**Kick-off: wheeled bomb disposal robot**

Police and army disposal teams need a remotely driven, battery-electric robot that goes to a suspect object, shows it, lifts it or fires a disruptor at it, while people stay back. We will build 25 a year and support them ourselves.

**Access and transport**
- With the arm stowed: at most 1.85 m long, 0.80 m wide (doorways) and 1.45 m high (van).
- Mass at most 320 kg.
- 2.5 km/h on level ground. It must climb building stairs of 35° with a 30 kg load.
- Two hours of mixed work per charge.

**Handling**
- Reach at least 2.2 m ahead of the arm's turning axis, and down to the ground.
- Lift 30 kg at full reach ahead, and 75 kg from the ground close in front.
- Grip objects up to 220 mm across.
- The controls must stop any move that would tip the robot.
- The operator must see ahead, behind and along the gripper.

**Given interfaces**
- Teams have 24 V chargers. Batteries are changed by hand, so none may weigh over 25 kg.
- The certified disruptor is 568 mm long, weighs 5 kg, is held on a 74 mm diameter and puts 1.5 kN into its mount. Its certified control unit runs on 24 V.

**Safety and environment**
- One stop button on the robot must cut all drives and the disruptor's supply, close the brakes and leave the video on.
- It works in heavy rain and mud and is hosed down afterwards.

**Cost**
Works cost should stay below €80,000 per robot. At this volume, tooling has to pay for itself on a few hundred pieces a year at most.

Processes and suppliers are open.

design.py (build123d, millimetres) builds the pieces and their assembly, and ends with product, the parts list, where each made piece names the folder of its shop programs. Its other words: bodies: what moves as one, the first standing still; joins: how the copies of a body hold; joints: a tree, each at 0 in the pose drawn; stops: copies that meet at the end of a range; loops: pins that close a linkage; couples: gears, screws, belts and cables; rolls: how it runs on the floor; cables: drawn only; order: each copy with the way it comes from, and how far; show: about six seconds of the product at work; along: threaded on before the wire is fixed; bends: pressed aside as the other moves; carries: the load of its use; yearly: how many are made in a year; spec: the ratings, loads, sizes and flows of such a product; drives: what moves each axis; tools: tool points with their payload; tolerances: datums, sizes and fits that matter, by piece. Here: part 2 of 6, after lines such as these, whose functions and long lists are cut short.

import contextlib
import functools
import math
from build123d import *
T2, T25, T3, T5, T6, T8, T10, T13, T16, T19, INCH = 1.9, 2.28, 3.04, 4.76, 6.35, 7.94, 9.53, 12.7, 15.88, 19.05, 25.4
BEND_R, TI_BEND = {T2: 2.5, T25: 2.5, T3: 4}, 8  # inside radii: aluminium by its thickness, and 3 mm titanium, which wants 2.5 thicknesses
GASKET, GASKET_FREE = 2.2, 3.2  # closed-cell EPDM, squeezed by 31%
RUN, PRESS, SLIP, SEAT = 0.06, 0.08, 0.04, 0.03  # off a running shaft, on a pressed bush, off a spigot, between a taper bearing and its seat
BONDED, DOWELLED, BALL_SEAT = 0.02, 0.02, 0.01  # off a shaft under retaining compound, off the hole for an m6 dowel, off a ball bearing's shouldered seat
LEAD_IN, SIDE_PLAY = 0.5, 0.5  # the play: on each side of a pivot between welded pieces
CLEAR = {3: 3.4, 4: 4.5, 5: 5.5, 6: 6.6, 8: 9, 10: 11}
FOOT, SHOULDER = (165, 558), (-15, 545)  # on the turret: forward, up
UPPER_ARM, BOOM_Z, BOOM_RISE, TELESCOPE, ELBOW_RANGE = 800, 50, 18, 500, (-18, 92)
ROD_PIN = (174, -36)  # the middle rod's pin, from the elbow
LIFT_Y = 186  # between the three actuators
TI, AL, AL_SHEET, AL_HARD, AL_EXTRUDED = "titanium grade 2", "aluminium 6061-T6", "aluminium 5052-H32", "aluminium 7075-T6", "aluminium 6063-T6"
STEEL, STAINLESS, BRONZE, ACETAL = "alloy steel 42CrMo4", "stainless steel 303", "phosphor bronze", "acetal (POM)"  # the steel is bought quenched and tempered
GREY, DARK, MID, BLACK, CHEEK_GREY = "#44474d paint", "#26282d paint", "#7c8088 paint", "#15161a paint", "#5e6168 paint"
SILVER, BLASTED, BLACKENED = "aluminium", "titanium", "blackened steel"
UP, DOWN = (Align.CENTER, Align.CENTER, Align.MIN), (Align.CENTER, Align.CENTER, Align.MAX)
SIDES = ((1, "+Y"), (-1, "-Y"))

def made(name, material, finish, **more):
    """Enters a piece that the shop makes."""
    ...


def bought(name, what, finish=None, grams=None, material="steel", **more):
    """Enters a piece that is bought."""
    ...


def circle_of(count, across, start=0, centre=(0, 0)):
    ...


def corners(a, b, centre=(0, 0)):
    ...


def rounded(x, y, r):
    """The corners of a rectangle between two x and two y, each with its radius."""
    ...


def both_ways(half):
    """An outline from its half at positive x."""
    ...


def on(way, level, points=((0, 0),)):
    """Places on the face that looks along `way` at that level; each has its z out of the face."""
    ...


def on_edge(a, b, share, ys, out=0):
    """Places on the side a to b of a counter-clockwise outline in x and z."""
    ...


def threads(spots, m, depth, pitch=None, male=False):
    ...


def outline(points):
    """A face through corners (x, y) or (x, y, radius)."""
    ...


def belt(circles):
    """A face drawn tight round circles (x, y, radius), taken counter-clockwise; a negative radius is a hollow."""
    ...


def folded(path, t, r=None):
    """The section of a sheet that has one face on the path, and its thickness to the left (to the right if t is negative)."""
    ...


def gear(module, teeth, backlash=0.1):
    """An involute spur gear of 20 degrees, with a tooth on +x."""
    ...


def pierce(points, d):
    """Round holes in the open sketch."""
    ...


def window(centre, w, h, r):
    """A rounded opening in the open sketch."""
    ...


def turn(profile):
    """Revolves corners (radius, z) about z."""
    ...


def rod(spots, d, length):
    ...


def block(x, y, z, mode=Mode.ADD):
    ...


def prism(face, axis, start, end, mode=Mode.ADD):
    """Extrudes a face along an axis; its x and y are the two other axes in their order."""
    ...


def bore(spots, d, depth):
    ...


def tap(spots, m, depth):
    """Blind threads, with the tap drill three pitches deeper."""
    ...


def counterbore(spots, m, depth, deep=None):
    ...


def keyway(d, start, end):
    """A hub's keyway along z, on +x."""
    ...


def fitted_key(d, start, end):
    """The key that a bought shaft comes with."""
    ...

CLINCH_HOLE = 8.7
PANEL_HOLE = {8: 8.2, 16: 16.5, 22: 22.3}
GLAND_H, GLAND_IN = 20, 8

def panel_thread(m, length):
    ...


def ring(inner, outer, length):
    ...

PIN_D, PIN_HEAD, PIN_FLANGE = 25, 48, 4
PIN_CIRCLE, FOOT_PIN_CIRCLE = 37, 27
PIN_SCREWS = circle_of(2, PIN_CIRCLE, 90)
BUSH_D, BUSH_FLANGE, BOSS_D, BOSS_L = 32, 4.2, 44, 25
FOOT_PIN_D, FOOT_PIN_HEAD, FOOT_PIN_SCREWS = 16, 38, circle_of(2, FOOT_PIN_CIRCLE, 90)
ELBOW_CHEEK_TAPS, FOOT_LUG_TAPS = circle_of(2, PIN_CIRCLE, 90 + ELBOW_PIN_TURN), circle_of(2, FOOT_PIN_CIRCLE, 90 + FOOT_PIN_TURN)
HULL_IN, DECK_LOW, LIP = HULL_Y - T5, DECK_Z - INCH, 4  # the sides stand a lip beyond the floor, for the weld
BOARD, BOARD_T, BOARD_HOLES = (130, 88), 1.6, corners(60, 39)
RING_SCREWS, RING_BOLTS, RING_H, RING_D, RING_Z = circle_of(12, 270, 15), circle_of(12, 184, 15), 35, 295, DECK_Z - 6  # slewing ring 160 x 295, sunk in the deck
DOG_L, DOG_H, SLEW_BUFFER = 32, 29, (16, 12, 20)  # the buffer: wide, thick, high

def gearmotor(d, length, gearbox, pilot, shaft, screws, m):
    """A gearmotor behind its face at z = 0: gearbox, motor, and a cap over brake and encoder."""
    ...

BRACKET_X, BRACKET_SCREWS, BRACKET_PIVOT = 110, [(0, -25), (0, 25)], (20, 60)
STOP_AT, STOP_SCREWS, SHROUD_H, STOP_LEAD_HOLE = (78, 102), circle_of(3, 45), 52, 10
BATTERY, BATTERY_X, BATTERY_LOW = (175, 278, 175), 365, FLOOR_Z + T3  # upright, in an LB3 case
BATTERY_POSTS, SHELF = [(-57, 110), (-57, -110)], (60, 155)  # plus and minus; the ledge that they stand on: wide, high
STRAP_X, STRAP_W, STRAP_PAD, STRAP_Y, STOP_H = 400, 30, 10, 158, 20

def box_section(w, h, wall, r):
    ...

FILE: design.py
@made("Stop shroud", AL, BLACK)
def make_stop_shroud():
    with BuildPart() as shroud:
        turn([(18, 0), (27, 0), (27, SHROUD_H + 15), (26, SHROUD_H + 16), (24, SHROUD_H + 16), (24, SHROUD_H), (PANEL_HOLE[22] / 2, SHROUD_H), (PANEL_HOLE[22] / 2, SHROUD_H - 4), (18, SHROUD_H - 4)])
        tap(on("-Z", 0, STOP_SCREWS), 4, 8)
    return shroud.part


@bought("Lead grommet", "rubber grommet, bore 6, for a hole of 10 in 2.5 mm", "black rubber", 1, "rubber EPDM")
def make_lead_grommet():
    r = STOP_LEAD_HOLE / 2
    with BuildPart() as grommet:
        turn([(3, -T25 - 2), (r + 0.6, -T25 - 2), (r + 0.6, -T25), (r, -T25), (r, 0), (r + 2, 0), (r + 2, 2), (3, 2)])
    return grommet.part


@bought("Stop button", "emergency stop 22 mm, mushroom 40, two NC contacts, 24 V 6 A", "red plastic", 60, "PA6", threads=panel_thread(22, 14))
def make_stop_button():
    with BuildPart() as button:
        turn([(0, -42), (10, -42), (10, -14), (11, -14), (11, 0), (14.5, 0), (14.5, 12), (20, 15), (20, 24, 4), (12, 29), (0, 30)])
    return button.part


@bought("Battery", "sealed lead battery 12 V 70 Ah, 278 x 175 x 175, with carrying handle", "#2d2f33 plastic", 21000, "lead and ABS")
def make_battery():
    (w, length, h), ledge = BATTERY, SHELF[0] - BATTERY[0] / 2
    with BuildPart() as battery:
        Box(*BATTERY, align=UP)
        fillet(battery.edges().filter_by(Axis.Z), 4)
        block((-w / 2, ledge), (-length / 2, length / 2), (SHELF[1], h), Mode.SUBTRACT)
        block((ledge, ledge + 44), (-60, 60), (h - 36, h), Mode.SUBTRACT)
        block((ledge, ledge + 14), (-60, 60), (h - 10, h))  # the handle
        rod(on("+Z", SHELF[1], BATTERY_POSTS), 17, 18)
    return battery.part


def terminal_cover(high):
    prism(outline(rounded((-26, 26), (-26, 26), 5)), "Z", 0, high)
    bore(on("-Z", 0), 17, 18)


@bought("Fused clamp", "covered battery clamp with fuses of 150 A, 20 A and 5 A", "red plastic", 190, "brass and PA66")
def make_fused_clamp():
    with BuildPart() as clamp:
        terminal_cover(40)
    return clamp.part


@bought("Isolator clamp", "covered battery clamp with isolator knob, 250 A", "black plastic", 170, "brass and PA66")
def make_isolator_clamp():
    with BuildPart() as clamp:
        terminal_cover(26)
        rod(on("+Z", 26), 34, 14)
    return clamp.part


@made("Battery cradle", "foam", "black foam")
def make_battery_cradle():
    """One cushion on each side."""
    with BuildPart() as cradle:
        prism(outline(rounded((-BATTERY[0] / 2, BATTERY[0] / 2), (BATTERY[1] / 2, HULL_IN - 0.2), 3)), "Z", 0, STOP_H)
    return cradle.part


@made("Battery stop", TI, GREY)
def make_battery_stop():
    with BuildPart() as rib:
        block((-T5 / 2, T5 / 2), (-HULL_IN, HULL_IN), (0, STOP_H))
    return rib.part


@made("Strap lug", TI, GREY)
def make_strap_lug():
    with BuildPart() as lug:
        prism(outline([(-STRAP_W / 2, BATTERY[1] / 2 + 3, 5), (STRAP_W / 2, BATTERY[1] / 2 + 3, 5), (STRAP_W / 2, HULL_IN), (-STRAP_W / 2, HULL_IN)]), "Z", -T10, 0)
        bore(on("+Z", 0, [(0, STRAP_Y)]), 6, T10)
    return lug.part


@made("Battery strap", TI, BLASTED)
def make_battery_strap():
    with BuildPart() as strap:
        with BuildSketch():
            RectangleRounded(STRAP_W, 2 * HULL_IN - 3, 5)
            pierce([(0, -STRAP_Y), (0, STRAP_Y)], CLEAR[6])
        extrude(amount=T5)
    return strap.part


@made("Strap pad", "foam", "black foam")
def make_strap_pad():
    """Squeezed by 30%, it takes up the case's tolerance."""
    with BuildPart() as pad:
        with BuildSketch():
            RectangleRounded(STRAP_W, BATTERY[1] - 20, 5)
        extrude(amount=-STRAP_PAD)
    return pad.part


# ---------------------------------------------------------------- box cameras: x is the line of sight
CAM_W, CAM_H, CAM_WALL, CAM_LONG, CAM_SHORT, BEZEL, BACK, PLUG_IN = 110, 60, 3, 172, 86, 22, 5, 12
LENS_D, LAMP_D, LAMP_Y, PLUG_X, PLUG_SCREWS = 36, 22, 35, -55, corners(10, 10)
SERVO_SCREWS, HORN_SCREWS, SERVO_H, HORN_H = circle_of(4, 48, 45), circle_of(3, 24, 90), 45, 5


def camera_tube(length):
    with BuildPart() as tube:
        with BuildSketch(Plane.YZ):
            RectangleRounded(CAM_W, CAM_H, 6)
            RectangleRounded(CAM_W - 2 * CAM_WALL, CAM_H - 2 * CAM_WALL, 3, mode=Mode.SUBTRACT)
        extrude(amount=length / 2, both=True)
        for s, way in SIDES:
            bore(on(way, s * CAM_W / 2, both_ways([(length / 2 - PLUG_IN / 2, 0)])), CLEAR[4], CAM_WALL)
        if length == CAM_LONG:
            bore(on("+Y", CAM_W / 2), CLINCH_HOLE, CAM_W)
            bore(on("+Y", CAM_W / 2, [(PLUG_X, 0)]), PANEL_HOLE[16], CAM_WALL)
            bore(on("+Y", CAM_W / 2, [(PLUG_X + x, z) for x, z in PLUG_SCREWS]), 3, CAM_WALL)
        else:
            bore(on("+Y", CAM_W / 2, HORN_SCREWS), CLEAR[4], CAM_WALL)
            bore(on("-Y", -CAM_W / 2), PANEL_HOLE[16], CAM_WALL)
    return tube.part


@made("Drive camera tube", AL_EXTRUDED, "#1b1e28 paint")
def make_drive_camera_tube():
    return camera_tube(CAM_LONG)


@made("Top camera tube", AL_EXTRUDED, DARK)
def make_top_camera_tube():
    return camera_tube(CAM_SHORT)


@made("Camera plate", AL_SHEET, "#1b1e28 paint")
def make_camera_plate():
    with BuildPart() as plate:
        prism(outline(rounded((-CAM_LONG / 2, 40), (7 - CAM_W / 2, CAM_W / 2 - 7), 5)), "Z", 0, T3)
    return plate.part


def camera_end(thick):
    """A plate with a spigot that enters the tube, along -z."""
    prism(outline([(x * CAM_W / 2, y * CAM_H / 2, 6) for x, y in ((-1, -1), (1, -1), (1, 1), (-1, 1))]), "Z", 0, thick)
    w, h = CAM_W / 2 - CAM_WALL - 0.15, CAM_H / 2 - CAM_WALL - 0.15
    prism(outline([(x * w, y * h, 4) for x, y in ((-1, -1), (1, -1), (1, 1), (-1, 1))]), "Z", -PLUG_IN, 0)
    return [*on("+X", w, [(0, -PLUG_IN / 2)]), *on("-X", -w, [(0, -PLUG_IN / 2)])]


@made("Camera bezel", AL, SILVER)
def make_camera_bezel():
    with BuildPart() as bezel:
        screws = camera_end(BEZEL)
        bore(on("+Z", BEZEL), LENS_D, BEZEL + PLUG_IN)
        bore(on("+Z", BEZEL, both_ways([(LAMP_Y, 0)])), LAMP_D, BEZEL - 2)
        bore(on("+Z", BEZEL, both_ways([(LAMP_Y - 4, 0)])), 7, BEZEL + PLUG_IN)
        tap(screws, 4, 8)
    return bezel.part


@made("Camera back", AL, DARK)
def make_camera_back():
    with BuildPart() as back:
        screws = camera_end(BACK)
        prism(outline([(x * 38, y * 22, 8) for x, y in ((-1, -1), (1, -1), (1, 1), (-1, 1))]), "Z", -PLUG_IN, 0, Mode.SUBTRACT)
        tap(screws, 4, 8)
    return back.part


@bought("Camera module", "colour camera module 12 V 2 W, sealed barrel 36 x 50 with window", "black glass", 90, "aluminium and glass")
def make_camera_module():
    r = LENS_D / 2 - 0.03
    with BuildPart() as module:
        turn([(0, -50), (r, -50), (r, 0), (r + 1.5, 0), (r + 1.5, 2), (r - 3, 2), (r - 5, -1), (9, -1), (6, 0.5), (0, 1)])
    return module.part


def eye_unit():
    r = LAMP_D / 2 - 0.03
    with BuildPart() as unit:
        turn([(0, -16), (r, -16), (r, 0), (r + 1.5, 0), (r + 1.5, 1.5), (r - 2, 1.5), (r - 3, -0.5), (4, 1), (0, 1.5)])
    return unit.part


@bought("Lamp", "LED lamp 12 V 3 W, sealed barrel 22 x 16", "chrome", 14, "aluminium and glass")
def make_lamp():
    return eye_unit()


@bought("Sight camera", "bullet camera 12 V 1 W, sealed barrel 22 x 16", "black glass", 16, "aluminium and glass")
def make_sight_camera():
    return eye_unit()


@bought("Connector", "circular connector, 4 poles of 20 A and 8 of 3 A, IP67, M16 x 1.5 panel thread, with its plug", "nickel", 45, "brass", threads=panel_thread(16, GLAND_IN))
def make_connector():
    with BuildPart() as connector:
        turn([(3.6, -GLAND_IN), (8, -GLAND_IN), (8, 0), (13, 0), (13, 3), (10, 3), (10, 5), (12, 5), (12, 14), (10, 16), (3.6, 16)])
    return connector.part


@bought("Plug boot", "adhesive-lined boot 18 x 28, for a cable of 6", "#7f9fe0 plastic", 6, "TPU")
def make_plug_boot():
    with BuildPart() as boot:
        turn([(3.1, 16), (9, 16), (8, 34), (5, 44), (3.1, 44)])
    return boot.part


@bought("Socket cap", "push-in dust cap 24", "#8d9094 rubber", 4, "TPU")
def make_socket_cap():
    with BuildPart() as cap:
        turn([(0, 10), (3.2, 10), (3.65, 11), (3.65, 16), (12, 16), (12, 22), (10, 24), (0, 24)])
    return cap.part


@bought("Flange socket", "circular connector, 8 poles, IP67, square flange 26 for four M3, with its plug", BLACK, 40, "aluminium")
def make_flange_socket():
    with BuildPart() as socket:
        prism(outline(rounded((-13, 13), (-13, 13), 3)), "Z", 0, 2)
        turn([(0, -GLAND_IN), (8, -GLAND_IN), (8, 2), (9, 2), (9, 5), (10.5, 5), (10.5, 14), (9, 16), (0, 16)])
        Hole(3.6)
        bore(on("+Z", 2, PLUG_SCREWS), CLEAR[3], 2)
    return socket.part


@made("Camera bracket", AL_SHEET, DARK)
def make_camera_bracket():
    y, (px, pz) = CAM_W / 2 + T3, BRACKET_PIVOT
    with BuildPart() as bracket:
        prism(folded([(-y, pz + 14), (-y, 0), (y, 0), (y, pz + 14)], T3), "X", -34, 34)
        prism(belt([(-34, -1, 0), (34, -1, 0), (34, 16, 0), (px, pz, 13), (-34, 16, 0)]), "Y", -y, y, Mode.INTERSECT)
        bore(on("+Y", y, [BRACKET_PIVOT]), CLEAR[6], 2 * y)
        bore(on("+Z", T3, BRACKET_SCREWS), CLEAR[5], T3)
    return bracket.part


# ---------------------------------------------------------------- turret: x is the way the arm points
SPACER_H, SPACER_D, TURRET_BORE, FACED = 3.5, 208, 80, 1
PLATE_LOW = RING_Z + RING_H + SPACER_H - FACED
PLATE_Z = PLATE_LOW + T19
TABLE_D, TABLE_RIM, TABLE_TAIL = 368, 6, (-212, 152)  # the turntable; its tail lies under the box
FIXTURE_HOLES = [(x, s * y) for x, y in ((15, 125), (-115, 60)) for s in (1, -1)]  # hold the plate on the mill
SKIRT_D, SKIRT_H, SKIRT_WRAP = 346, 42, 359.7  # it turns between the hull's sides, 2.5 above the deck
EYE_W = 36  # an actuator's foot
LUG_Y = EYE_W / 2 + SIDE_PLAY + T6 / 2
BEAM, BEAM_Z, BEAM_X, BEAM_MITRE, CHAIN_Z = (25, 100, 3, 10.5), 105, (110, 655), 35, 80  # wide, deep, wall, corner
CHEEK_Y = BEAM[0] / 2 + T6 / 2
SHOULDER_SEAT = LIFT_Y + BEAM[0] / 2 - BUSH_FLANGE - SIDE_PLAY  # the shoulder lug's outer face
TURRET_BOX, TURRET_BOX_Y = [(45, PLATE_Z + GASKET), (45, 534), (-78, 620), (-205, 620), (-205, PLATE_Z + GASKET)], 147
FOOT_GLANDS = on("+X", TURRET_BOX[0][0] + T2, [(y, 516) for y in (125, 93, -46, -93, -125)])
ARM_GLANDS = on_edge(TURRET_BOX[1], TURRET_BOX[2], 0.5, (112, -112, -84), T2)
TURRET_COVER_SCREWS = [(-95, TURRET_BOX_Y - T6 / 2), (-188, TURRET_BOX_Y - T6 / 2)]
SLOPE_SCREWS = (0.23, 0.8)  # shares along the cover's slope
WEB_X, WEB_Y, WEB_Z, WEB_FITTING, WEB_WALL = (145 - INCH, 145), (38, 148), (533, 553), (93, 527), T6  # the cross web: low under the feet, high between them
WEB_END, WEB_FOOT = (LIFT_Y + LUG_Y + T6 / 2 + 2, 499), 112  # its tip, and where it leaves the turntable
KNEE_X, KNEE_Y = TURRET_BOX[0][0] + 7, 141
SHOULDER_FOOT, PAD_Y = 42, TURRET_BOX_Y + 0.5
TURRET_BOARD = Pos(-154, -72, 0) * Rot(0, 0, -90)
VIDEO_AT, VIDEO_SCREWS = Pos(-152, 70, PLATE_Z), [(0, -50), (0, 50)]


@made("Ring spacer", AL, SILVER)
def make_ring_spacer():
    """Centres the turret on the ring. Its neck stands above the plate, so that no water runs down into the hull."""
    low, neck, top, c = (160 - SLIP) / 2, (TURRET_BORE - SLIP) / 2, PLATE_Z + 14 - RING_Z - RING_H, LEAD_IN
    with BuildPart() as spacer:
        turn([(35, -3), (low - c, -3), (low, c - 3), (low, 0), (SPACER_D / 2, 0), (SPACER_D / 2, SPACER_H), (neck, SPACER_H), (neck, top - 1), (neck - 1, top), (35, top), (34, top - 1), (34, -2)])
        bore(on("+Z", SPACER_H, RING_BOLTS), CLEAR[10], SPACER_H)
    return spacer.part


@made("Turret plate", TI, GREY)
def make_turret_plate():
    """A round turntable, whose thin rim overhangs the drum."""
    back, side = TABLE_TAIL
    with BuildPart() as plate:
        with BuildSketch(Plane.XY.offset(PLATE_Z)) as top:
            Circle(TABLE_D / 2)
            add(outline([(back, -side, 15), (0, -side), (0, side), (back, side, 15)]))
            fillet([v for v in top.vertices() if abs(math.hypot(v.X, v.Y) - TABLE_D / 2) < 0.01 and back < v.X < 0], 20)
        extrude(amount=-TABLE_RIM)
        rod(on("+Z", PLATE_LOW), SKIRT_D - 2 * T3 - 0.5, T19)
        bore(on("+Z", PLATE_Z), TURRET_BORE, T19)
        bore(on("+Z", PLATE_Z, RING_BOLTS), CLEAR[10], T19)
        bore(on("+Z", PLATE_Z, FIXTURE_HOLES), CLEAR[6], T19)
        bore(on("-Z", PLATE_LOW), SPACER_D + 2, FACED)  # the seat and the bore are machined after welding
        tap([TURRET_BOARD * spot for spot in on("+Z", PLATE_Z, BOARD_HOLES)] + [VIDEO_AT * spot for spot in on("+Z", 0, VIDEO_SCREWS)], 3, 7.5)
    return plate.part


@made("Slew dog", TI, GREY)
def make_slew_dog():
    """Hangs under the turntable's front, and meets a buffer just past each end of the slewing range."""
    with BuildPart() as dog:
        prism(outline([(-DOG_L / 2, -DOG_H, 2), (DOG_L / 2, -DOG_H, 2), (DOG_L / 2, 0), (-DOG_L / 2, 0)]), "X", -T13 / 2, T13 / 2)
    return dog.part


@made("Turret skirt", TI, BLACK)
def make_turret_skirt():
    """The drum under the turntable. It keeps rain and grit off the slewing ring."""
    with BuildPart() as skirt:
        with BuildSketch(Plane.XZ):
            with Locations((SKIRT_D / 2 - T3 / 2, -SKIRT_H / 2)):
                Rectangle(T3, SKIRT_H)
        revolve(axis=Axis.Z, revolution_arc=SKIRT_WRAP)  # rolled, with its seam at the back
    return skirt.part


@made("Foot lug", TI, GREY)
def make_foot_lug():
    """It hooks over the cross web."""
    (back, front), top, low = [x - FOOT[0] for x in WEB_X], WEB_Z[0] - FOOT[1], WEB_END[1] - FOOT[1]
    with BuildPart() as lug:
        with BuildSketch(Plane.XZ):
            add(belt([(back, low, 0), (0, low + 16, 16), (0, 0, 20), (back, top, 0)]))
            add(outline(rounded((back, front), (low, top), 0)), mode=Mode.SUBTRACT)
            pierce([(0, 0)], FOOT_PIN_D)
            pierce(FOOT_LUG_TAPS, 5)
        extrude(amount=T6 / 2, both=True)
    return lug.part


@made("Shoulder pad", TI, DARK)
def make_shoulder_pad():
    """Carries a shoulder lug out over the turntable's rim."""
    with BuildPart() as pad:
        with BuildSketch():
            RectangleRounded(2 * SHOULDER_FOOT + 8, SHOULDER_SEAT + 2 - PAD_Y, 4)
        extrude(amount=T13)
    return pad.part


@made("Shoulder lug", TI, DARK)
def make_shoulder_lug():
    low = PLATE_Z + T13 - SHOULDER[1]
    with BuildPart() as lug:
        with BuildSketch(Plane.XZ):
            add(belt([(-SHOULDER_FOOT, low, 0), (SHOULDER_FOOT, low, 0), (0, 0, 26)]))
            pierce([(0, 0)], BUSH_D)
        extrude(amount=T19 / 2, both=True)
    return lug.part


@made("Turret web", TI, BLACK)
def make_turret_web():
    """Carries all three actuators' feet; the outer two overhang the turntable."""
    (near, far), (end, _), fitting_y = WEB_Y, WEB_END, WEB_FITTING[0]
    low, high, tip, fitting_z = (z - PLATE_Z for z in (*WEB_Z, WEB_END[1], WEB_FITTING[1]))
    fittings = both_ways([(fitting_y, fitting_z)])
    half = [(WEB_FOOT, 0), (far + 10, tip, 30), (end, tip, 2), (end, low, 2), (far, low, 4), (far, high, 14), (near, high, 14), (near, low, 4)]
    with BuildPart() as web:
        prism(outline(both_ways(half)), "X", *WEB_X)
        bore(on("-X", WEB_X[0], fittings), PANEL_HOLE[22], INCH)
        bore(on("-X", WEB_X[0], fittings), 36, INCH - WEB_WALL)  # for the nuts
    return web.part


@made("Web knee", TI, DARK)
def make_web_knee():
    """Props the cross web against an outer actuator's thrust."""
    with BuildPart() as knee:
        prism(outline([(KNEE_X, PLATE_Z), (WEB_X[0], PLATE_Z), (WEB_X[0], WEB_Z[0]), (WEB_X[0] - 10, WEB_Z[0], 4), (KNEE_X, PLATE_Z + 6, 4)]), "Y", -T10 / 2, T10 / 2)
    return knee.part


@bought("Tether socket", "sealed panel socket for the tether, 22 mm, with cap", "#5a5c58 paint", 70, "aluminium", threads=panel_thread(22, 14))
def make_tether_socket():
    with BuildPart() as socket:
        turn([(0, -22), (10, -22), (10, -14), (11, -14), (11, 0), (21, 0), (21, 4), (17, 4), (17, 16), (14, 16), (14, 12), (6, 12), (6, 15), (0, 15)])
    return socket.part


@bought("Main switch", "key switch 22 mm, sealed, 24 V 6 A", "nickel", 55, "brass", threads=panel_thread(22, 14))
def make_main_switch():
    with BuildPart() as switch:
        turn([(0, -22), (10, -22), (10, -14), (11, -14), (11, 0), (14, 0), (12, 6), (0, 6)])
        block((-1.5, 1.5), (-9, 9), (6, 20))
    return switch.part


def slope_screws(ys, out=0):
    return [spot for share in SLOPE_SCREWS for spot in on_edge(TURRET_BOX[1], TURRET_BOX[2], share, ys, out)]


TURRET_COVER_SPOTS = (on("+Z", TURRET_BOX[2][1] + T2, [(x, s * y) for x, y in TURRET_COVER_SCREWS for s in (1, -1)])
                      + slope_screws([s * TURRET_COVER_SCREWS[0][1] for s in (1, -1)], T2))


@made("Turret side", TI, DARK)
def make_turret_side():
    (front, _), *bends, (back, _) = TURRET_BOX
    with BuildPart() as side:
        with BuildSketch(Plane.XZ):
            add(outline([(front, PLATE_Z), *[(*p, 3) for p in bends], (back, PLATE_Z)]))
        extrude(amount=T6 / 2, both=True)
        tap(on("+Z", TURRET_BOX[2][1], [(x, 0) for x, _ in TURRET_COVER_SCREWS]) + slope_screws([0]), 4, 9)
    return side.part


@made("Turret cover", AL_SHEET, GREY)
def make_turret_cover():
    """It lies on the sides in sealant, and its ends stand on the sills."""
    with BuildPart() as cover:
        prism(folded(TURRET_BOX, -T2), "Y", -TURRET_BOX_Y - 2, TURRET_BOX_Y + 2)
        bore(TURRET_COVER_SPOTS, CLEAR[4], T2)
        bore(FOOT_GLANDS + ARM_GLANDS, PANEL_HOLE[16], T2)
    return cover.part


@made("Turret sill", "foam", "black foam")
def make_turret_sill():
    with BuildPart() as strip:
        Box(10, 2 * (TURRET_BOX_Y - T6), GASKET_FREE, align=UP)
    return strip.part


def module_case():
    with BuildPart() as case:
        block((-35, 35), (-43, 43), (0, 26))
        fillet(case.edges().filter_by(Axis.Z), 4)
        block((-25, 25), (-56, 56), (0, 2.5))
        bore(on("+Z", 2.5, VIDEO_SCREWS), CLEAR[3], 2.5)
    return case.part


@bought("Video encoder", "six-channel video encoder and Ethernet switch, 12 V 8 W", SILVER, 260, "aluminium")
def make_video_encoder():
    return module_case()


@bought("Radio", "data and video radio 2.4 GHz, three camera inputs and Ethernet, 12 V 12 W", SILVER, 280, "aluminium")
def make_radio():
    return module_case()


@bought("Tool control unit", "certified two-channel control unit for the disruptor, 24 V 5 W, isolated supply and outputs, armed by a key", BLACK, 300, "aluminium")
def make_tool_control_unit():
    return module_case()


@bought("Arming key", "key switch 22 mm with a removable red key, sealed, 24 V 6 A", "red plastic", 60, "brass and PA6", threads=panel_thread(22, 14))
def make_arming_key():
    with BuildPart() as switch:
        turn([(0, -22), (10, -22), (10, -14), (11, -14), (11, 0), (15, 0), (13, 10), (6, 10), (6, 24), (0, 24)])
        prism(outline(rounded((-24, 24), (22, 36), 5)), "X", -4, 4)
    return switch.part


# ---------------------------------------------------------------- lower arm: x runs to the elbow, z to the side away from the actuators
BRACE_X, BRACE, BRACE_BOLTS, SLEEVE_HOLE = 348, (25, 25, 2, 7), [(0, -140), (0, 140)], 14.5
LEAD_CLAMP, LEAD_CLAMP_SCREWS = (-55, CHAIN_Z), [(0, -16), (0, 16)]  # from the elbow
CHAIN_LINK, CHAIN_SECTION, LONG_CHAIN, SHORT_CHAIN = 25, (20, 40), (225, 13), (400, 6)  # where it starts, links


def chain_screws(chain):
    return [(chain[0] - 9, CHAIN_Z), (chain[0] + chain[1] * CHAIN_LINK + 9, CHAIN_Z)]


def arm_beam(chain):
    """Box sections in titanium are folded and seam welded to order, with inside corners of 2.5 walls."""
    start, end = BEAM_X
    with BuildPart() as beam:
        with BuildSketch(Plane.YZ.offset(end)):
            with Locations((0, BEAM_Z)):
                box_section(*BEAM)
        extrude(amount=start - BEAM[1] - end)
        split(bisect_by=Plane((start, 0, BEAM_Z), z_dir=(1, 0, -math.tan(math.radians(BEAM_MITRE)))))
        bore(on("-Y", -BEAM[0] / 2, chain_screws(chain)), 4, BEAM[2])
    return beam.part


@made("Right beam", TI, GREY)
def make_right_beam():
    return arm_beam(LONG_CHAIN)


@made("Left beam", TI, GREY)
def make_left_beam():
    return arm_beam(SHORT_CHAIN)


@made("Arm brace", TI, GREY)
def make_arm_brace():
    with BuildPart() as brace:
        with BuildSketch(Plane.XZ):
            box_section(*BRACE)
        extrude(amount=LIFT_Y - BEAM[0] / 2, both=True)
        bore(on("+Z", BRACE[1] / 2, BRACE_BOLTS), SLEEVE_HOLE, BRACE[1])
    return brace.part


@bought("Brace sleeve", "spacer sleeve 10.5 x 14 x 25, stainless", "stainless steel", 13, "stainless steel")
def make_brace_sleeve():
    """Keeps a bolt from crushing the brace."""
    return ring(10.5, 14, BRACE[1])


def cheek(circles, tapped=(), pin_screws=PIN_SCREWS):
    with BuildPart() as plate:
        with BuildSketch(Plane.XZ):
            add(belt(circles))
            pierce([(0, 0)], PIN_D)
            pierce(pin_screws, 5)
            if tapped:
                pierce(tapped, 4)
        extrude(amount=T6 / 2, both=True)
    return plate.part


@made("Shoulder cheek", TI, GREY)
def make_shoulder_cheek():
    return cheek([(0, 0, 24), (180, BEAM_Z - 32, 8), (180, BEAM_Z + 32, 8), (146, BEAM_Z + 32, 8)])


@made("Elbow cheek", TI, GREY)
def make_elbow_cheek():
    return cheek([(0, 0, 25), (-8, 84, 16), (-36, BEAM_Z + 32, 8), (-100, BEAM_Z + 32, 8), (-100, BEAM_Z - 32, 8), (-58, 36, -18)], [(LEAD_CLAMP[0] + x, LEAD_CLAMP[1] + z) for x, z in LEAD_CLAMP_SCREWS], ELBOW_CHEEK_TAPS)


@made("Elbow dog", TI, GREY)
def make_elbow_dog():
    """Stands on an inner elbow cheek, and meets the elbow stop before the middle rod can meet the box's floor."""
    with BuildPart() as dog:
        block((-11, 11), (-T13 / 2, T13 / 2), (-24, 0))
    return dog.part


@bought("Lead clamp", "saddle clamp for two cables of 5, aluminium", SILVER, 35, "aluminium")
def make_lead_clamp():
    with BuildPart() as clamp:
        prism(outline(rounded((-15, 15), (-22, 22), 3)), "Z", 0, 14)
        block((-15, 15), (-8, 8), (0, 8.2), Mode.SUBTRACT)
        counterbore(on("+Z", 14, LEAD_CLAMP_SCREWS), 4, 14, 9)
    return clamp.part


def cable_chain(chain):
    (w, h), (start, links) = CHAIN_SECTION, chain
    end = start + links * CHAIN_LINK
    edge = [(start + (k + f) * CHAIN_LINK, z) for k in range(links) for f, z in ((0, h / 2 - 6), (0.7, h / 2))] + [(end, h / 2 - 6)]
    with BuildPart() as part:
        prism(outline([(x, CHAIN_Z - z) for x, z in edge] + [(x, CHAIN_Z + z) for x, z in edge[::-1]]), "Y", -w, 0)
        block((start, end), (2.5 - w, -6), (CHAIN_Z - 11, CHAIN_Z + 11), Mode.SUBTRACT)
        block((start - 16, end + 16), (-2.5, 0), (CHAIN_Z - 10, CHAIN_Z + 10))
        bore(on("-Y", -2.5, chain_screws(chain)), CLEAR[4], 2.5)
    return part.part


@bought("Long cable chain", "cable chain 20 x 40, 13 links, with end brackets", "#55585e plastic", 170, "PA6")
def make_long_cable_chain():
    return cable_chain(LONG_CHAIN)


@bought("Short cable chain", "cable chain 20 x 40, 6 links, with end brackets", "#55585e plastic", 80, "PA6")
def make_short_cable_chain():
    return cable_chain(SHORT_CHAIN)


# ---------------------------------------------------------------- lift actuator: x runs from the foot pin along the rod, the motor lies at +z
LIFT_SHUT, LIFT_STROKE, LIFT_LEAD = 518, 300, 5
CASE_X, BLOCK_X, BARREL_X, CAP_X, TIP_X = 30, 54, 82 + T3, 450, 474
LIFT_MODULE, LIFT_TEETH, GEAR_FACE, GEAR_HUB = 1.5, 38, 10, 8
MOTOR_Z = LIFT_MODULE * LIFT_TEETH
THRUST_X, THRUST = 60, (15, 35, 22)  # paired 7202
JOURNAL_SHORT, SHIM, NIP = 1, 0.5, 0.04  # a pair may be 0.5 narrow: the journal ends inside it, and shims set its outer rings proud of their seat
TIE_SCREWS, LIFT_MOTOR_SCREWS = corners(25, 25), circle_of(4, 40, 45)
BARREL, WIDE_BARREL, BARREL_BORE, ROD_D, GUIDE_D = 31, 36, 46.4, 28, 34  # barrels by their half widths
NUT_X, NUT_L, NOSE_L, PISTON_L, ROD_END, ROD_THREAD = 90, 35, 10, 22, 483, (24, 18)  # rod drawn in
SWITCHES, GUARD_SCREWS = [(120, 16), (420, 16)], [(462, -12), (462, 12)]
PORT_X, PORT_PLUGS = 68, (-17, 17)
LIFT_MOTOR = "planetary gear motor 24 V 250 W, 20 to 1, 200 rpm, 10.5 N m, spring brake, absolute encoder"
ELBOW_MOTOR = "planetary gear motor 24 V 330 W, 20 to 1, 200 rpm, 13.9 N m, spring brake, absolute encoder"
BALL_SCREW = "ball screw 20 x 5, thread 358 long, nut with threaded nose, 15.2 kN"
THRUST_PAIR = "paired angular contact ball bearing 7202 DB, 15 x 35 x 22"


def gear_case_outline():
    return outline([(-34, -34, 7), (34, -34, 7), (34, MOTOR_Z + 34, 33), (-34, MOTOR_Z + 34, 33)])


@made("Actuator foot", AL_HARD, BLACK)
def make_actuator_foot():
    with BuildPart() as foot:
        prism(gear_case_outline(), "X", CASE_X, BLOCK_X)
        prism(outline([(CASE_X, -22), (CASE_X, 22), (-22, 22, 21), (-22, -22, 21)]), "Y", -EYE_W / 2, EYE_W / 2)
        shafts = on("+X", BLOCK_X, [(0, 0), (0, MOTOR_Z)])
        bore(shafts, 62, 13)
        bore(shafts, 26, 20)
        bore(on("+X", BLOCK_X, TIE_SCREWS), CLEAR[6], BLOCK_X - CASE_X)
        bore(on("+Y", EYE_W / 2), 22, EYE_W)
    return foot.part


@bought("Foot bush", "sintered bronze bush 16 x 22 x 36", "bronze", 45, "sintered bronze")
def make_foot_bush():
    return ring(FOOT_PIN_D, 22 + PRESS / 2, EYE_W)

@made("Bearing block", AL, SILVER)
def make_bearing_block():
    top = THRUST_X + THRUST[2]
    with BuildPart() as part:
        prism(gear_case_outline(), "X", BLOCK_X, top)
        bore(on("+X", top), THRUST[1] - BALL_SEAT, THRUST[2] + SHIM)
        bore(on("+X", top), 29, top - BLOCK_X)
        bore(on("+X", top, [(0, MOTOR_Z)]), 51, top - THRUST_X - 6)
        bore(on("+X", top, [(0, MOTOR_Z)]), 26, top - BLOCK_X)
        bore(on("+X", top, TIE_SCREWS), CLEAR[6], top - BLOCK_X)
        counterbore(on("-X", BLOCK_X, [(y, MOTOR_Z + z) for y, z in LIFT_MOTOR_SCREWS]), 5, 12)
        prism(outline(rounded((PORT_X - 8, PORT_X + 8), (-11, 11), 4)), "Z", -34, -31, Mode.SUBTRACT)
        tap(on("-Z", -34, [(PORT_X, y) for y in PORT_PLUGS]), 4, 8)
    return part.part


@made("Bearing retainer", "stainless steel 304", "stainless steel")
def make_bearing_retainer():
    with BuildPart() as plate:
        with BuildSketch(Plane.YZ.offset(BARREL_X - T3)):
            RectangleRounded(2 * BARREL + 1.4, 2 * BARREL + 1.4, 4)
            pierce([(0, 0)], 29)
            pierce(TIE_SCREWS, CLEAR[6])
        extrude(amount=T3)
    return plate.part


def barrel_outline(half):
    """The extrusion: flat to the motor, with three grooves along its front and one along each side."""
    groove = lambda y, w: [(y - w, -half), (y - w, 3 - half), (y + w, 3 - half), (y + w, -half)]
    side = [(half - 2, -half), (half, 2 - half), (half, -12), (half - 3, -12), (half - 3, -7), (half, -7), (half, BARREL - 2), (half - 2, BARREL)]
    return [*groove(-13, 1.5), *groove(0, 2.5), *groove(13, 1.5), *both_ways(side)]


def barrel(half):
    with BuildPart() as part:
        prism(outline(barrel_outline(half)), "X", BARREL_X, CAP_X)
        bore(on("+X", CAP_X), BARREL_BORE, CAP_X - BARREL_X)
        bore(on("+X", CAP_X, TIE_SCREWS), 5, CAP_X - BARREL_X)
        bore(on("+X", CAP_X, TIE_SCREWS) + on("-X", BARREL_X, TIE_SCREWS), 6, 20)
        for s, way in SIDES:
            tap(on(way, s * half, SWITCHES), 4, 8)
    return part.part


@made("Barrel", AL_EXTRUDED, "#d9dce0 paint")
def make_barrel():
    return barrel(BARREL)


@made("Wide barrel", AL_EXTRUDED, "#d9dce0 paint")
def make_wide_barrel():
    return barrel(WIDE_BARREL)


def barrel_cap(half):
    with BuildPart() as cap:
        prism(outline([(-half, -half, 4), (half, -half, 4), (half, BARREL, 4), (-half, BARREL, 4)]), "X", CAP_X, TIP_X)
        rod(on("-X", CAP_X), BARREL_BORE - 0.3, 2.5)
        bore(on("+X", TIP_X), GUIDE_D, TIP_X - CAP_X + 2.5)
        bore(on("+X", TIP_X, TIE_SCREWS), CLEAR[6], TIP_X - CAP_X)
        if half == WIDE_BARREL:
            tap(on("-Z", -half, GUARD_SCREWS), 4, 8)
        else:
            bore(on("-Z", -half, [(CAP_X + 7, y) for y in (-13, 0, 13)]), 5, 3)
    return cap.part


@made("Barrel cap", AL, SILVER)
def make_barrel_cap():
    return barrel_cap(BARREL)


@made("Wide barrel cap", AL, SILVER)
def make_wide_barrel_cap():
    return barrel_cap(WIDE_BARREL)


@made("Barrel guard", AL_SHEET, MID)
def make_barrel_guard():
    y, z = WIDE_BARREL + T2 + 1.5, -WIDE_BARREL - T2
    with BuildPart() as guard:
        prism(folded([(-y, z + 22), (-y, z), (y, z), (y, z + 22)], T2), "X", TIP_X - 92, TIP_X)
        bore(on("-Z", z, GUARD_SCREWS), CLEAR[4], T2)
    return guard.part


@bought("Rod guide", "bronze guide bush with wiper 28 x 34 x 26", "bronze", 62, "bronze")
def make_rod_guide():
    """Pressing closes its bore by 0.04, which leaves 0.07 round the chromed rod."""
    return ring(ROD_D + 0.1, GUIDE_D + 0.06, 26)


@bought("Buffer ring", "polyurethane buffer ring 29 x 45 x 4", "#c8a040 rubber", 4, "TPU")
def make_buffer_ring():
    return ring(29, 45, 4)


@bought("End switch", "magnetic end switch, sealed, 24 V 0.5 A", "nickel", 12, "brass")
def make_end_switch():
    with BuildPart() as switch:
        block((-22, 9), (-6, 6), (0, 8))
        counterbore(on("+Z", 8), 4, 8)
    return switch.part


@bought("Piston magnet", "ring magnet 45 x 36 x 4, magnetised along, neodymium", "nickel", 17, "neodymium")
def make_piston_magnet():
    return ring(36.06, 45, 4)


def spur(teeth, hub):
    """Its hub's end is on z = 0, the teeth below."""
    with BuildPart() as wheel:
        prism(gear(LIFT_MODULE, teeth), "Z", -hub - GEAR_FACE, -hub)
        rod(on("-Z", 0), 22, hub)
        Hole(6)
        keyway(12, -hub - GEAR_FACE, 0)
    return wheel.part


@made("Drive gear", STEEL, BLACKENED)
def make_drive_gear():
    return spur(LIFT_TEETH, GEAR_HUB)


def gear_stub(seat):
    """A shaft's end below z = 0: a keyed seat of 12, and a thread for the lock nut that starts inside the gear."""
    rod(on("-Z", JOURNAL_SHORT), 12 - 0.01, JOURNAL_SHORT + seat + 7)
    fitted_key(12, 2 - seat, -1)


def stub_thread(seat):
    return threads(on("+Z", 1 - seat), 12, 8, 1, True)


def thrust_journal():
    """The lock nut presses the gear's hub on the inner rings, and these on the shoulder."""
    return [(0, JOURNAL_SHORT), (THRUST[0] / 2, JOURNAL_SHORT), (THRUST[0] / 2, THRUST[2])]


@bought("Ball screw", BALL_SCREW, "bright steel", 900, "bearing steel", threads=stub_thread(GEAR_HUB + GEAR_FACE))
def make_ball_screw():
    with BuildPart() as screw:
        turn([*thrust_journal(), (10, THRUST[2]), (10, 379), (9, 380), (0, 380)])
        gear_stub(GEAR_HUB + GEAR_FACE)
    return screw.part


@bought("Ball nut", BALL_SCREW, "grey steel", 220, "bearing steel", threads=threads(on("+Z", NUT_L + NOSE_L), ROD_D, NOSE_L, 1.5, True))
def make_ball_nut():
    with BuildPart() as nut:
        turn([(10.03, 0), (17, 0), (18, 1), (18, NUT_L), (ROD_D / 2, NUT_L), (ROD_D / 2, NUT_L + NOSE_L), (10.03, NUT_L + NOSE_L)])
    return nut.part


@bought("Thrust pair outer", THRUST_PAIR, "ground steel", 55, "bearing steel 100Cr6")
def make_thrust_pair_outer():
    with BuildPart() as race:
        turn([(13.5, 0), (THRUST[1] / 2, 0), (THRUST[1] / 2, THRUST[2]), (13.5, THRUST[2]), (13.5, 18), (15, 16), (15, 6), (13.5, 4)])
    return race.part


@bought("Thrust pair inner", THRUST_PAIR, "ground steel", 40, "bearing steel 100Cr6")
def make_thrust_pair_inner():
    with BuildPart() as race:
        turn([(THRUST[0] / 2, 0), (11.5, 0), (11.5, 4), (13.45, 4.02), (14.95, 6.02), (14.95, 15.98), (13.45, 17.98), (11.5, 18), (11.5, THRUST[2]), (THRUST[0] / 2, THRUST[2])])
    return race.part


@bought("Thrust shim", "shim rings DIN 988 25 x 35, stacked to suit the measured pair and seat", "bright steel", 2)
def make_thrust_shim():
    return ring(25, THRUST[1] - 0.2, SHIM + NIP)


@made("Piston", BRONZE, "bronze", threads=threads(on("+Z", PISTON_L), ROD_D, PISTON_L, 1.5))
def make_piston():
    r = BARREL_BORE / 2 - 0.2
    with BuildPart() as piston:
        turn([(ROD_D / 2, 0), (r - 1, 0), (r, 1), (r, PISTON_L - 1), (r - 1, PISTON_L), (ROD_D / 2, PISTON_L)])
    return piston.part


ROD_L, ROD_NECK = ROD_END - NUT_X - NUT_L - NOSE_L, 18


@made("Rod", "stainless steel 304", "chrome", threads=threads(on("-Z", 0), ROD_D, 14, 1.5, True) + threads(on("+Z", ROD_L), ROD_THREAD[0], ROD_THREAD[1] + 2, 1.5))
def make_rod():
    r, ground = ROD_D / 2, (ROD_D - SLIP) / 2
    with BuildPart() as tube:
        turn([(11, 0), (r - 1, 0), (r, 1), (r, ROD_NECK), (ground, ROD_NECK), (ground, ROD_L), (11, ROD_L)])
        bore(on("+Z", ROD_L), 22.5, ROD_THREAD[1] + 7)
        bore(on("+Z", ROD_L), ROD_THREAD[0], ROD_THREAD[1] + 2)
    return tube.part


@bought("Rod eye", "rod eye M24 x 1.5, bore 25, 24 wide, with lined bush", "stainless steel", 330, "stainless steel", threads=threads(on("+X", ROD_END - LIFT_SHUT), *ROD_THREAD, 1.5, True))
def make_rod_eye():
    neck = ROD_END - LIFT_SHUT
    with BuildPart() as eye:
        prism(belt([(0, 0, 22), (neck + 6, 13, 0), (neck + 6, -13, 0)]), "Y", -12, 12)
        rod(on("+X", neck), ROD_D + 1, 7)
        rod(on("-X", neck), *ROD_THREAD)
        bore(on("+Y", 12), PIN_D, 24)
    return eye.part


def arm_motor_shaft():
    with BuildPart() as shaft:
        turn([(0, 0), (7.5, 0), (7.5, 25.9), (0, 25.9)])
        gear_stub(GEAR_HUB + GEAR_FACE)
    return shaft.part


@bought("Lift gearmotor", LIFT_MOTOR, SILVER, 2100, threads=threads(on("+Z", 0, LIFT_MOTOR_SCREWS), 5, 12.5))
def make_lift_gearmotor():
    return gearmotor(50, 230, 62, 26 - SLIP, 15, LIFT_MOTOR_SCREWS, 5)


@bought("Lift gearmotor shaft", LIFT_MOTOR, "bright steel", 70, threads=stub_thread(GEAR_HUB + GEAR_FACE))
def make_lift_gearmotor_shaft():
    return arm_motor_shaft()


@bought("Elbow gearmotor", ELBOW_MOTOR, SILVER, 2300, threads=threads(on("+Z", 0, LIFT_MOTOR_SCREWS), 5, 12.5))
def make_elbow_gearmotor():
    return gearmotor(50, 250, 62, 26 - SLIP, 15, LIFT_MOTOR_SCREWS, 5)


@bought("Elbow gearmotor shaft", ELBOW_MOTOR, "bright steel", 70, threads=stub_thread(GEAR_HUB + GEAR_FACE))
def make_elbow_gearmotor_shaft():
    return arm_motor_shaft()


# ---------------------------------------------------------------- upper arm: x runs from the elbow pin along the boom
ELBOW_Y, ELBOW_X, ELBOW_Z = 146, (-126, 320), (-76, 108)
OUTER, INNER, TUBE_WALL, TUBE_CORNER, OUTER_END, INNER_X = 100, 80, 4, 14, 650, (-88, 654)
ELBOW_IN, REAR_WALL, NUT_FACE, COVER_Z = ELBOW_Y - T3, -96, -40, ELBOW_Z[1] + GASKET + T2
TRAY_Y, TRAY_Z, TRAY_GLANDS_AT = (ELBOW_IN + OUTER / 2) / 2, 14, {1: [(50, 24)], -1: [(60, -18)]}
DRIVER_X, RADIO_X, TOOL_UNIT_X, TRAY_DRAINS = 215, 215, -25, (-82, 302)
ELBOW_BOARD = Pos(DRIVER_X, TRAY_Y, TRAY_Z + T3) * Rot(0, 0, 180)
ELBOW_BOSS_Y = LIFT_Y - BEAM[0] / 2 - T6 - BUSH_FLANGE - SIDE_PLAY
PAD, PAD_FLUSH, PAD_SETS, REAR_PAD_X, FRONT_PAD_X = (30, 50, 5.7), [(0, -15), (0, 15)], [(0, -14), (0, 14)], -72, 630  # 202 apart when fully out
FRONT_PAD, PAD_SEAT, COLLAR = 5.5, 1.2, 118
WIPER, WIPER_CAP, WIPER_SCREWS = (3, 2.5, 0.3), 4, circle_of(4, (COLLAR + OUTER) / 2, centre=(0, BOOM_Z))  # the wiper: free, squeezed, its bite on the tube
COLLAR_FACE, WIPER_FACE = FRONT_PAD_X + T19 / 2, OUTER_END + WIPER[1] + WIPER_CAP
TUBE_DRAINS = [(-82, y) for y in (-31, 31)]  # at the low end, beside the bottom pad
LEAD_L, LEAD_NUT_L, LEAD_BUFFER, HOUSING_L, SCREW_SEAL = 585, 28, (23, 4), 33.5, (20, 35, 7)
TELESCOPE_STOP = REAR_WALL + T6 + LEAD_L - LEAD_BUFFER[1] - NUT_FACE - LEAD_NUT_L  # 3 past the outer end switch
MAGNET_AT = (-40, 20)  # on the inner tube
TUBE_SWITCHES = [(MAGNET_AT[0] + x, 30) for x in (0, TELESCOPE)]  # they feel it through the titanium
LUG_SEAT = BOOM_Z - OUTER / 2 - T10
PAD_FACES = [Pos(0, 0, BOOM_Z) * Rot(90 * k, 0, 0) for k in range(4)]
SCREW_TEETH, SCREW_LEAD = 68, 4
REACH_MOTOR_Y = LIFT_MODULE * (LIFT_TEETH + SCREW_TEETH) / 2
HOUSING_SCREWS, NUT_SCREWS, FORK_SCREWS = circle_of(4, 49, 45), circle_of(4, 38, 45), corners(24, 24)
COVER_SCREW_Y = (-120, 120)
FRONT_PORTS = [(112, 42), (-112, 42), (-82, 30), (78, 82)]
FLANGE_IN, FLOOR_Y, TOE, GEAR_FLOOR_Z = 116, ELBOW_IN - TI_BEND, (338, 50), -16  # a cheek's flange, the floor that lies on it, and the cheek's nose
HAND_HOLE = [(8, 59, 8), (136, 59, 8), (136, 114, 8), (80, 114, 4), (80, 99, 4), (40, 99, 4), (40, 114, 4), (8, 114, 8)]
BOSS_GUSSETS, BOSS_GUSSET_L = (0, 120, 240), 40  # round the elbow pin, from ahead
LINK_X, LINK_Z, LINK_DEEP, LINK_WALL, LINK_PORTS, LINK_WAY = (76, 160), (-22, 88), 30, 12, (4, 56), (118, 46)  # the link box on the right cheek
LINK_SCREWS = [(x, z) for x in (LINK_X[0] + 6, LINK_X[1] - 6) for z in (LINK_Z[0] + 6, LINK_Z[1] - 6)]
WORK_LAMP, WORK_LAMP_X, WORK_LAMP_SCREWS = (60, 36, 28), 410, [(-8, 0), (14, 0)]  # long, wide, high
FRONT_SLOT, FRONT_CLIP, FRONT_HATCH = (62, -18), (-94, -29), (0, -42)
FRONT_HATCH_SCREWS, SIDE_HATCH = [(FRONT_HATCH[0] + y, FRONT_HATCH[1] + 12) for y in (-18, 18)], (235, 56)
SIDE_HATCH_SCREWS = corners(62, 26, SIDE_HATCH)
ROD_PIN_SCREWS = circle_of(2, PIN_CIRCLE)
PAN_X, AERIAL_AT, ARMING_AT, COVER_GLANDS = 130, (280, -75), (-40, -100), [(235, 70), (250, 108), (130, -115)]
REACH_MOTOR = "planetary gear motor 24 V 200 W, 3 to 1, 1070 rpm, 1.7 N m, absolute encoder"
LEAD_SCREW = "lead screw Tr16 x 4, thread 550 long, end tapped M8, with flanged bronze nut"
SERVO = "sealed worm servo 24 V 12 W, 5 N m, 40 deg/s, with bearings and absolute encoder"


def box_cheek(s):
    """A side of the elbow box. Its foot is folded in under the floor, and its nose stands out before the bulkhead."""
    (low, top), (toe, knee), out = ELBOW_Z, TOE, "+Y" if s > 0 else "-Y"
    prism(folded([(s * ELBOW_Y, top), (s * ELBOW_Y, low - T3), (s * FLANGE_IN, low - T3)], -s * T3, TI_BEND), "X", ELBOW_X[0], toe)
    prism(outline([(toe, knee), (toe, top), (ELBOW_X[1], top), (ELBOW_X[1], top - 14)]), "Y", -ELBOW_Y, ELBOW_Y, Mode.SUBTRACT)
    bore(on(out, s * ELBOW_Y), BOSS_D + 0.2, T3)


@made("Left box cheek", TI, CHEEK_GREY)
def make_left_box_cheek():
    with BuildPart() as side:
        box_cheek(1)
        bore(on("+Y", ELBOW_Y, [(ROD_PIN[0] + x, ROD_PIN[1] + z) for x, z in ROD_PIN_SCREWS]), 11, T3)  # lets a driver in
    return side.part


@made("Right box cheek", TI, CHEEK_GREY)
def make_right_box_cheek():
    x, z = SIDE_HATCH
    with BuildPart() as side:
        box_cheek(-1)
        prism(outline(rounded((x - 54, x + 54), (z - 22, z + 22), 8)), "Y", -ELBOW_Y, -ELBOW_IN, Mode.SUBTRACT)
        bore(on("-Y", -ELBOW_Y, SIDE_HATCH_SCREWS + LINK_SCREWS), 4, T3)
        bore(on("-Y", -ELBOW_Y, [LINK_WAY]), 24, T3)
    return side.part


@made("Box floor", TI, GREY)
def make_box_floor():
    with BuildPart() as floor:
        with BuildSketch(Plane.XY.offset(ELBOW_Z[0])):
            add(outline(rounded((REAR_WALL - LIP, ELBOW_X[1]), (-FLOOR_Y, FLOOR_Y), 2)))
            slot = [(-30, 48, 10), (146, 48, 6), (146, 74, 8), (204, 74, 8), (204, 48, 6), (306, 48, 6)]
            add(outline([*slot, *[(x, -y, r) for x, y, r in slot[::-1]]]), mode=Mode.SUBTRACT)
            add([outline([(x, s * y, r) for x, y, r in HAND_HOLE]) for s in (1, -1)], mode=Mode.SUBTRACT)
            pierce(TUBE_DRAINS, 8)
        extrude(amount=T3)
    return floor.part


@made("Gear floor", TI, GREY)
def make_gear_floor():
    """Shuts in the telescope's gears from below."""
    with BuildPart() as floor:
        block((ELBOW_X[0], REAR_WALL), (-ELBOW_IN, ELBOW_IN), (GEAR_FLOOR_Z, GEAR_FLOOR_Z + T3))
    return floor.part


@made("Nose gusset", TI, CHEEK_GREY)
def make_nose_gusset():
    """Closes the corner between a cheek's nose and its flange."""
    low = ELBOW_Z[0]
    with BuildPart() as gusset:
        prism(outline([(100, low, 2), (ELBOW_IN, low, TI_BEND), (ELBOW_IN, low + 38), (114, low + 38, 4)]), "X", -T5 / 2, T5 / 2)
    return gusset.part


def gusset_plate(long, high):
    """A triangle on z = 0, with its upright edge at x = 0."""
    with BuildPart() as gusset:
        prism(outline([(0, 0), (long, 0), (long, 3), (4, high), (0, high)]), "Y", -T5 / 2, T5 / 2)
    return gusset.part


@made("Boss gusset", TI, CHEEK_GREY)
def make_boss_gusset():
    return gusset_plate(BOSS_GUSSET_L, ELBOW_BOSS_Y - ELBOW_Y - 1)


@made("Elbow stop", TI, CHEEK_GREY)
def make_elbow_stop():
    """Lies on a box cheek, where the rear bulkhead backs it."""
    with BuildPart() as stop:
        block((-13, 13), (-T16 / 2, T16 / 2), (0, 34))
    return stop.part


@made("Link gusset", TI, MID)
def make_link_gusset():
    """Two stand under the link box, and fend off what the arm brushes past."""
    return gusset_plate(48, LINK_DEEP)


def link_ports():
    return on("+X", LINK_X[1], [(-ELBOW_Y - LINK_DEEP / 2, z) for z in LINK_PORTS])


@made("Link box", AL, DARK)
def make_link_box():
    """The video line from the chassis plugs in here, below a capped service socket. It is bedded in sealant."""
    out, (back, front), (low, top), w = -ELBOW_Y - LINK_DEEP, LINK_X, LINK_Z, LINK_WALL
    with BuildPart() as box:
        prism(outline(rounded(LINK_X, LINK_Z, 4)), "Y", out, -ELBOW_Y)
        prism(outline(rounded((back + w, front - w), (low + w, top - w), 8)), "Y", out + 3, -ELBOW_Y, Mode.SUBTRACT)
        counterbore(on("-Y", out, LINK_SCREWS), 4, LINK_DEEP)
        bore(link_ports(), 16, w + 1)
    return box.part


@made("Lamp foot", TI, DARK)
def make_lamp_foot():
    with BuildPart() as foot:
        with BuildSketch():
            RectangleRounded(WORK_LAMP[0] - 12, WORK_LAMP[1] - 8, 4)
            pierce(WORK_LAMP_SCREWS, 4)
        extrude(amount=T8)
    return foot.part


WORK_LAMP_PORT = on("+Y", WORK_LAMP[1] / 2, [(-14, WORK_LAMP[2] / 2)])


@bought("Work lamp", "LED work lamp 12 V 5 W, 60 x 36 x 28, with a ribbed lens and an M16 port, IP68", "#7f8794 paint", 110, "aluminium and glass", threads=threads(WORK_LAMP_PORT, 16, GLAND_IN, 1.5))
def make_work_lamp():
    """It hangs under the boom, and lights the ground before the wheels."""
    long, wide, high = WORK_LAMP
    with BuildPart() as lamp:
        Box(*WORK_LAMP, align=UP)
        fillet(lamp.edges().filter_by(Axis.X), 1)
        for z in (7, 14, 21):
            block((long / 2 - 1.5, long / 2), (3 - wide / 2, wide / 2 - 3), (z - 1.5, z + 1.5), Mode.SUBTRACT)
        counterbore(on("+Z", high, WORK_LAMP_SCREWS), 4, high, high - 10)
        bore(WORK_LAMP_PORT, 16, GLAND_IN + 1)
    return lamp.part


@made("Side hatch", AL_SHEET, "#55585e paint")
def make_side_hatch():
    """Opens on the radio's plugs. It is bedded in sealant."""
    with BuildPart() as hatch:
        with BuildSketch(Plane.XZ.offset(ELBOW_Y)):
            with Locations(SIDE_HATCH):
                RectangleRounded(140, 68, 6)
            pierce(SIDE_HATCH_SCREWS, CLEAR[4])
        extrude(amount=T2)
    return hatch.part


@made("Front hatch", AL_SHEET, SILVER)
def make_front_hatch():
    """Opens on the middle rod's eye."""
    y, z = FRONT_HATCH
    with BuildPart() as hatch:
        with BuildSketch(Plane.YZ.offset(ELBOW_X[1] - LIP)):
            add(outline([(y - 24, z - 21, 12), (y + 24, z - 21, 12), (y + 24, z + 18, 3), (y - 24, z + 18, 3)]))
            pierce(FRONT_HATCH_SCREWS, CLEAR[4])
        extrude(amount=T2)
    return hatch.part


@bought("Cable clip", "cable clip for a cable of 5, stainless, for one M4", "stainless steel", 6, "stainless steel")
def make_cable_clip():
    with BuildPart() as clip:
        prism(outline([(-17, 0), (-3, 0), (-3, 6.5, 2.5), (3, 6.5, 2.5), (3, 0), (4.5, 0), (4.5, 8, 4), (-4.5, 8, 4), (-4.5, 1.5), (-17, 1.5)]), "X", -8, 8)
        bore(on("+Z", 1.5, [(0, -11)]), CLEAR[4], 1.5)
    return clip.part


def bulkhead(x):
    """Two lands on its top stop the cover on its gasket."""
    low, top, y = ELBOW_Z[0] + T3, ELBOW_Z[1], COVER_SCREW_Y[1]
    prism(outline(both_ways([(ELBOW_IN, low, TI_BEND), (ELBOW_IN, top), (y + 7, top), (y + 7, top + GASKET), (y - 7, top + GASKET), (y - 7, top)])), "X", x, x + T6)
    tap(on("+Z", top + GASKET, [(x + T6 / 2, y) for y in COVER_SCREW_Y]), 4, 9)


@made("Rear bulkhead", TI, GREY)
def make_rear_bulkhead():
    with BuildPart() as wall:
        bulkhead(REAR_WALL)
        for y, d, screws in ((0, 29, HOUSING_SCREWS), (REACH_MOTOR_Y, 26, LIFT_MOTOR_SCREWS)):
            bore(on("-X", REAR_WALL, [(y, BOOM_Z)]), d, T6)
            bore(on("-X", REAR_WALL, [(y + a, BOOM_Z + b) for a, b in screws]), CLEAR[5], T6)
    return wall.part


@made("Front bulkhead", TI, GREY)
def make_front_bulkhead():
    x = ELBOW_X[1] - LIP - T6
    with BuildPart() as wall:
        bulkhead(x)
        w = OUTER / 2 + 0.15
        prism(outline(rounded((-w, w), (BOOM_Z - w, BOOM_Z + w), TUBE_CORNER)), "X", x, x + T6, Mode.SUBTRACT)  # welded all round the tube
        bore(on("-X", x, FRONT_PORTS), 16, T6)
        with BuildSketch(Plane.YZ.offset(x)):
            with Locations(FRONT_SLOT):
                SlotOverall(48, 22, rotation=90)
            with Locations((FRONT_HATCH[0], FRONT_HATCH[1] - 4)):
                SlotOverall(36, 20)
        extrude(amount=T6, mode=Mode.SUBTRACT)
        bore(on("-X", x, [*FRONT_HATCH_SCREWS, (FRONT_CLIP[0], FRONT_CLIP[1] - 11)]), 4, T6)
    return wall.part


def elbow_tray(s, holes):
    """Welded to the box; toward the tube it is only sealed, so that the tube stays straight."""
    w = (ELBOW_IN - OUTER / 2) / 2
    with BuildPart() as tray_plate:
        with BuildSketch(Plane.XY.offset(TRAY_Z)):
            add(outline(rounded((REAR_WALL + T6, ELBOW_X[1] - LIP - T6), (-w, w), 0)))
            window((0, s * w), 36, 12, 1)  # for the pivot boss
            pierce(TRAY_GLANDS_AT[s], PANEL_HOLE[16])
            pierce([(x, s * (w - 8)) for x in TRAY_DRAINS], 4)
            pierce(holes, 3)
        extrude(amount=T3)
    return tray_plate.part


@made("Driver tray", TI, BLACK)
def make_driver_tray():
    return elbow_tray(1, [(DRIVER_X + x, y) for x, y in BOARD_HOLES])


@made("Radio tray", TI, BLACK)
def make_radio_tray():
    return elbow_tray(-1, [(middle + y, x) for x, y in VIDEO_SCREWS for middle in (RADIO_X, TOOL_UNIT_X)])


@made("Outer tube", TI, DARK)
def make_outer_tube():
    with BuildPart() as tube:
        with BuildSketch(Plane.YZ.offset(REAR_WALL + T6)):
            with Locations((0, BOOM_Z)):
                box_section(OUTER, OUTER, TUBE_WALL, TUBE_CORNER)
        extrude(amount=OUTER_END - REAR_WALL - T6)
        bore([face * Pos(FRONT_PAD_X, 0, 0) * spot for face in PAD_FACES for spot in on("+Z", OUTER / 2, PAD_SETS)], CLEAR[8], TUBE_WALL)
        bore(on("-Z", BOOM_Z - OUTER / 2, TUBE_DRAINS), 8, TUBE_WALL)
        bore(on("+Z", BOOM_Z + OUTER / 2, TUBE_SWITCHES), 4, TUBE_WALL)
    return tube.part


@made("Mouth collar", TI, DARK)
def make_mouth_collar():
    """Stiffens the outer tube's mouth, and holds the screws that set the front pads."""
    with BuildPart() as collar:
        with BuildSketch(Plane.YZ.offset(FRONT_PAD_X)):
            with Locations((0, BOOM_Z)):
                box_section(COLLAR, COLLAR, (COLLAR - OUTER) / 2 - 0.15, TUBE_CORNER + (COLLAR - OUTER) / 2)
        extrude(amount=T19 / 2, both=True)
        bore([face * Pos(FRONT_PAD_X, 0, 0) * spot for face in PAD_FACES for spot in on("+Z", COLLAR / 2, PAD_SETS)], 8, (COLLAR - OUTER) / 2)
        tap(on("+X", COLLAR_FACE, WIPER_SCREWS), 4, 10)
    return collar.part


def tube_outline(across):
    """A square round the boom's line, with corners that follow the inner or outer tube's."""
    w, tube = across / 2, INNER if across < OUTER - TUBE_WALL else OUTER
    return outline(rounded((-w, w), (BOOM_Z - w, BOOM_Z + w), TUBE_CORNER + (across - tube) / 2))


@made("Tube wiper", "rubber NBR", "black rubber")
def make_tube_wiper():
    """Scrapes water and grit off the inner tube as it draws in."""
    free, _, bite = WIPER
    with BuildPart() as wiper:
        with BuildSketch(Plane.YZ.offset(OUTER_END)):
            add(tube_outline(OUTER - 1))
            add(tube_outline(INNER - 2 * bite), mode=Mode.SUBTRACT)
        extrude(amount=free)
    return wiper.part


@made("Wiper cap", AL, DARK)
def make_wiper_cap():
    """Stops on the collar, and squeezes the wiper on the outer tube's end."""
    with BuildPart() as cap:
        prism(tube_outline(COLLAR), "X", COLLAR_FACE, WIPER_FACE)
        prism(tube_outline(OUTER + 1), "X", COLLAR_FACE, WIPER_FACE - WIPER_CAP, Mode.SUBTRACT)
        prism(tube_outline(INNER + 4), "X", COLLAR_FACE, WIPER_FACE, Mode.SUBTRACT)
        bore(on("+X", WIPER_FACE, WIPER_SCREWS), CLEAR[4], WIPER_FACE - COLLAR_FACE)
    return cap.part


@made("Lug plate", TI, GREY)
def make_lug_plate():
    """Takes the middle rod's force out to the tube's side walls."""
    with BuildPart() as plate:
        with BuildSketch():
            RectangleRounded(130, OUTER - 14, 8)
        extrude(amount=T10)
    return plate.part


@made("Rod lug", TI, GREY)
def make_rod_lug():
    top = LUG_SEAT - ROD_PIN[1]
    with BuildPart() as lug:
        with BuildSketch(Plane.XZ):
            add(belt([(38, top, 0), (-38, top, 0), (0, 0, 24)]))
            pierce([(0, 0)], PIN_D)
            pierce(ROD_PIN_SCREWS, 5)
        extrude(amount=T6 / 2, both=True)
    return lug.part


ELBOW_COVER_SCREWS = [(x, y) for x in (REAR_WALL + T6 / 2, ELBOW_X[1] - LIP - T6 / 2) for y in COVER_SCREW_Y]
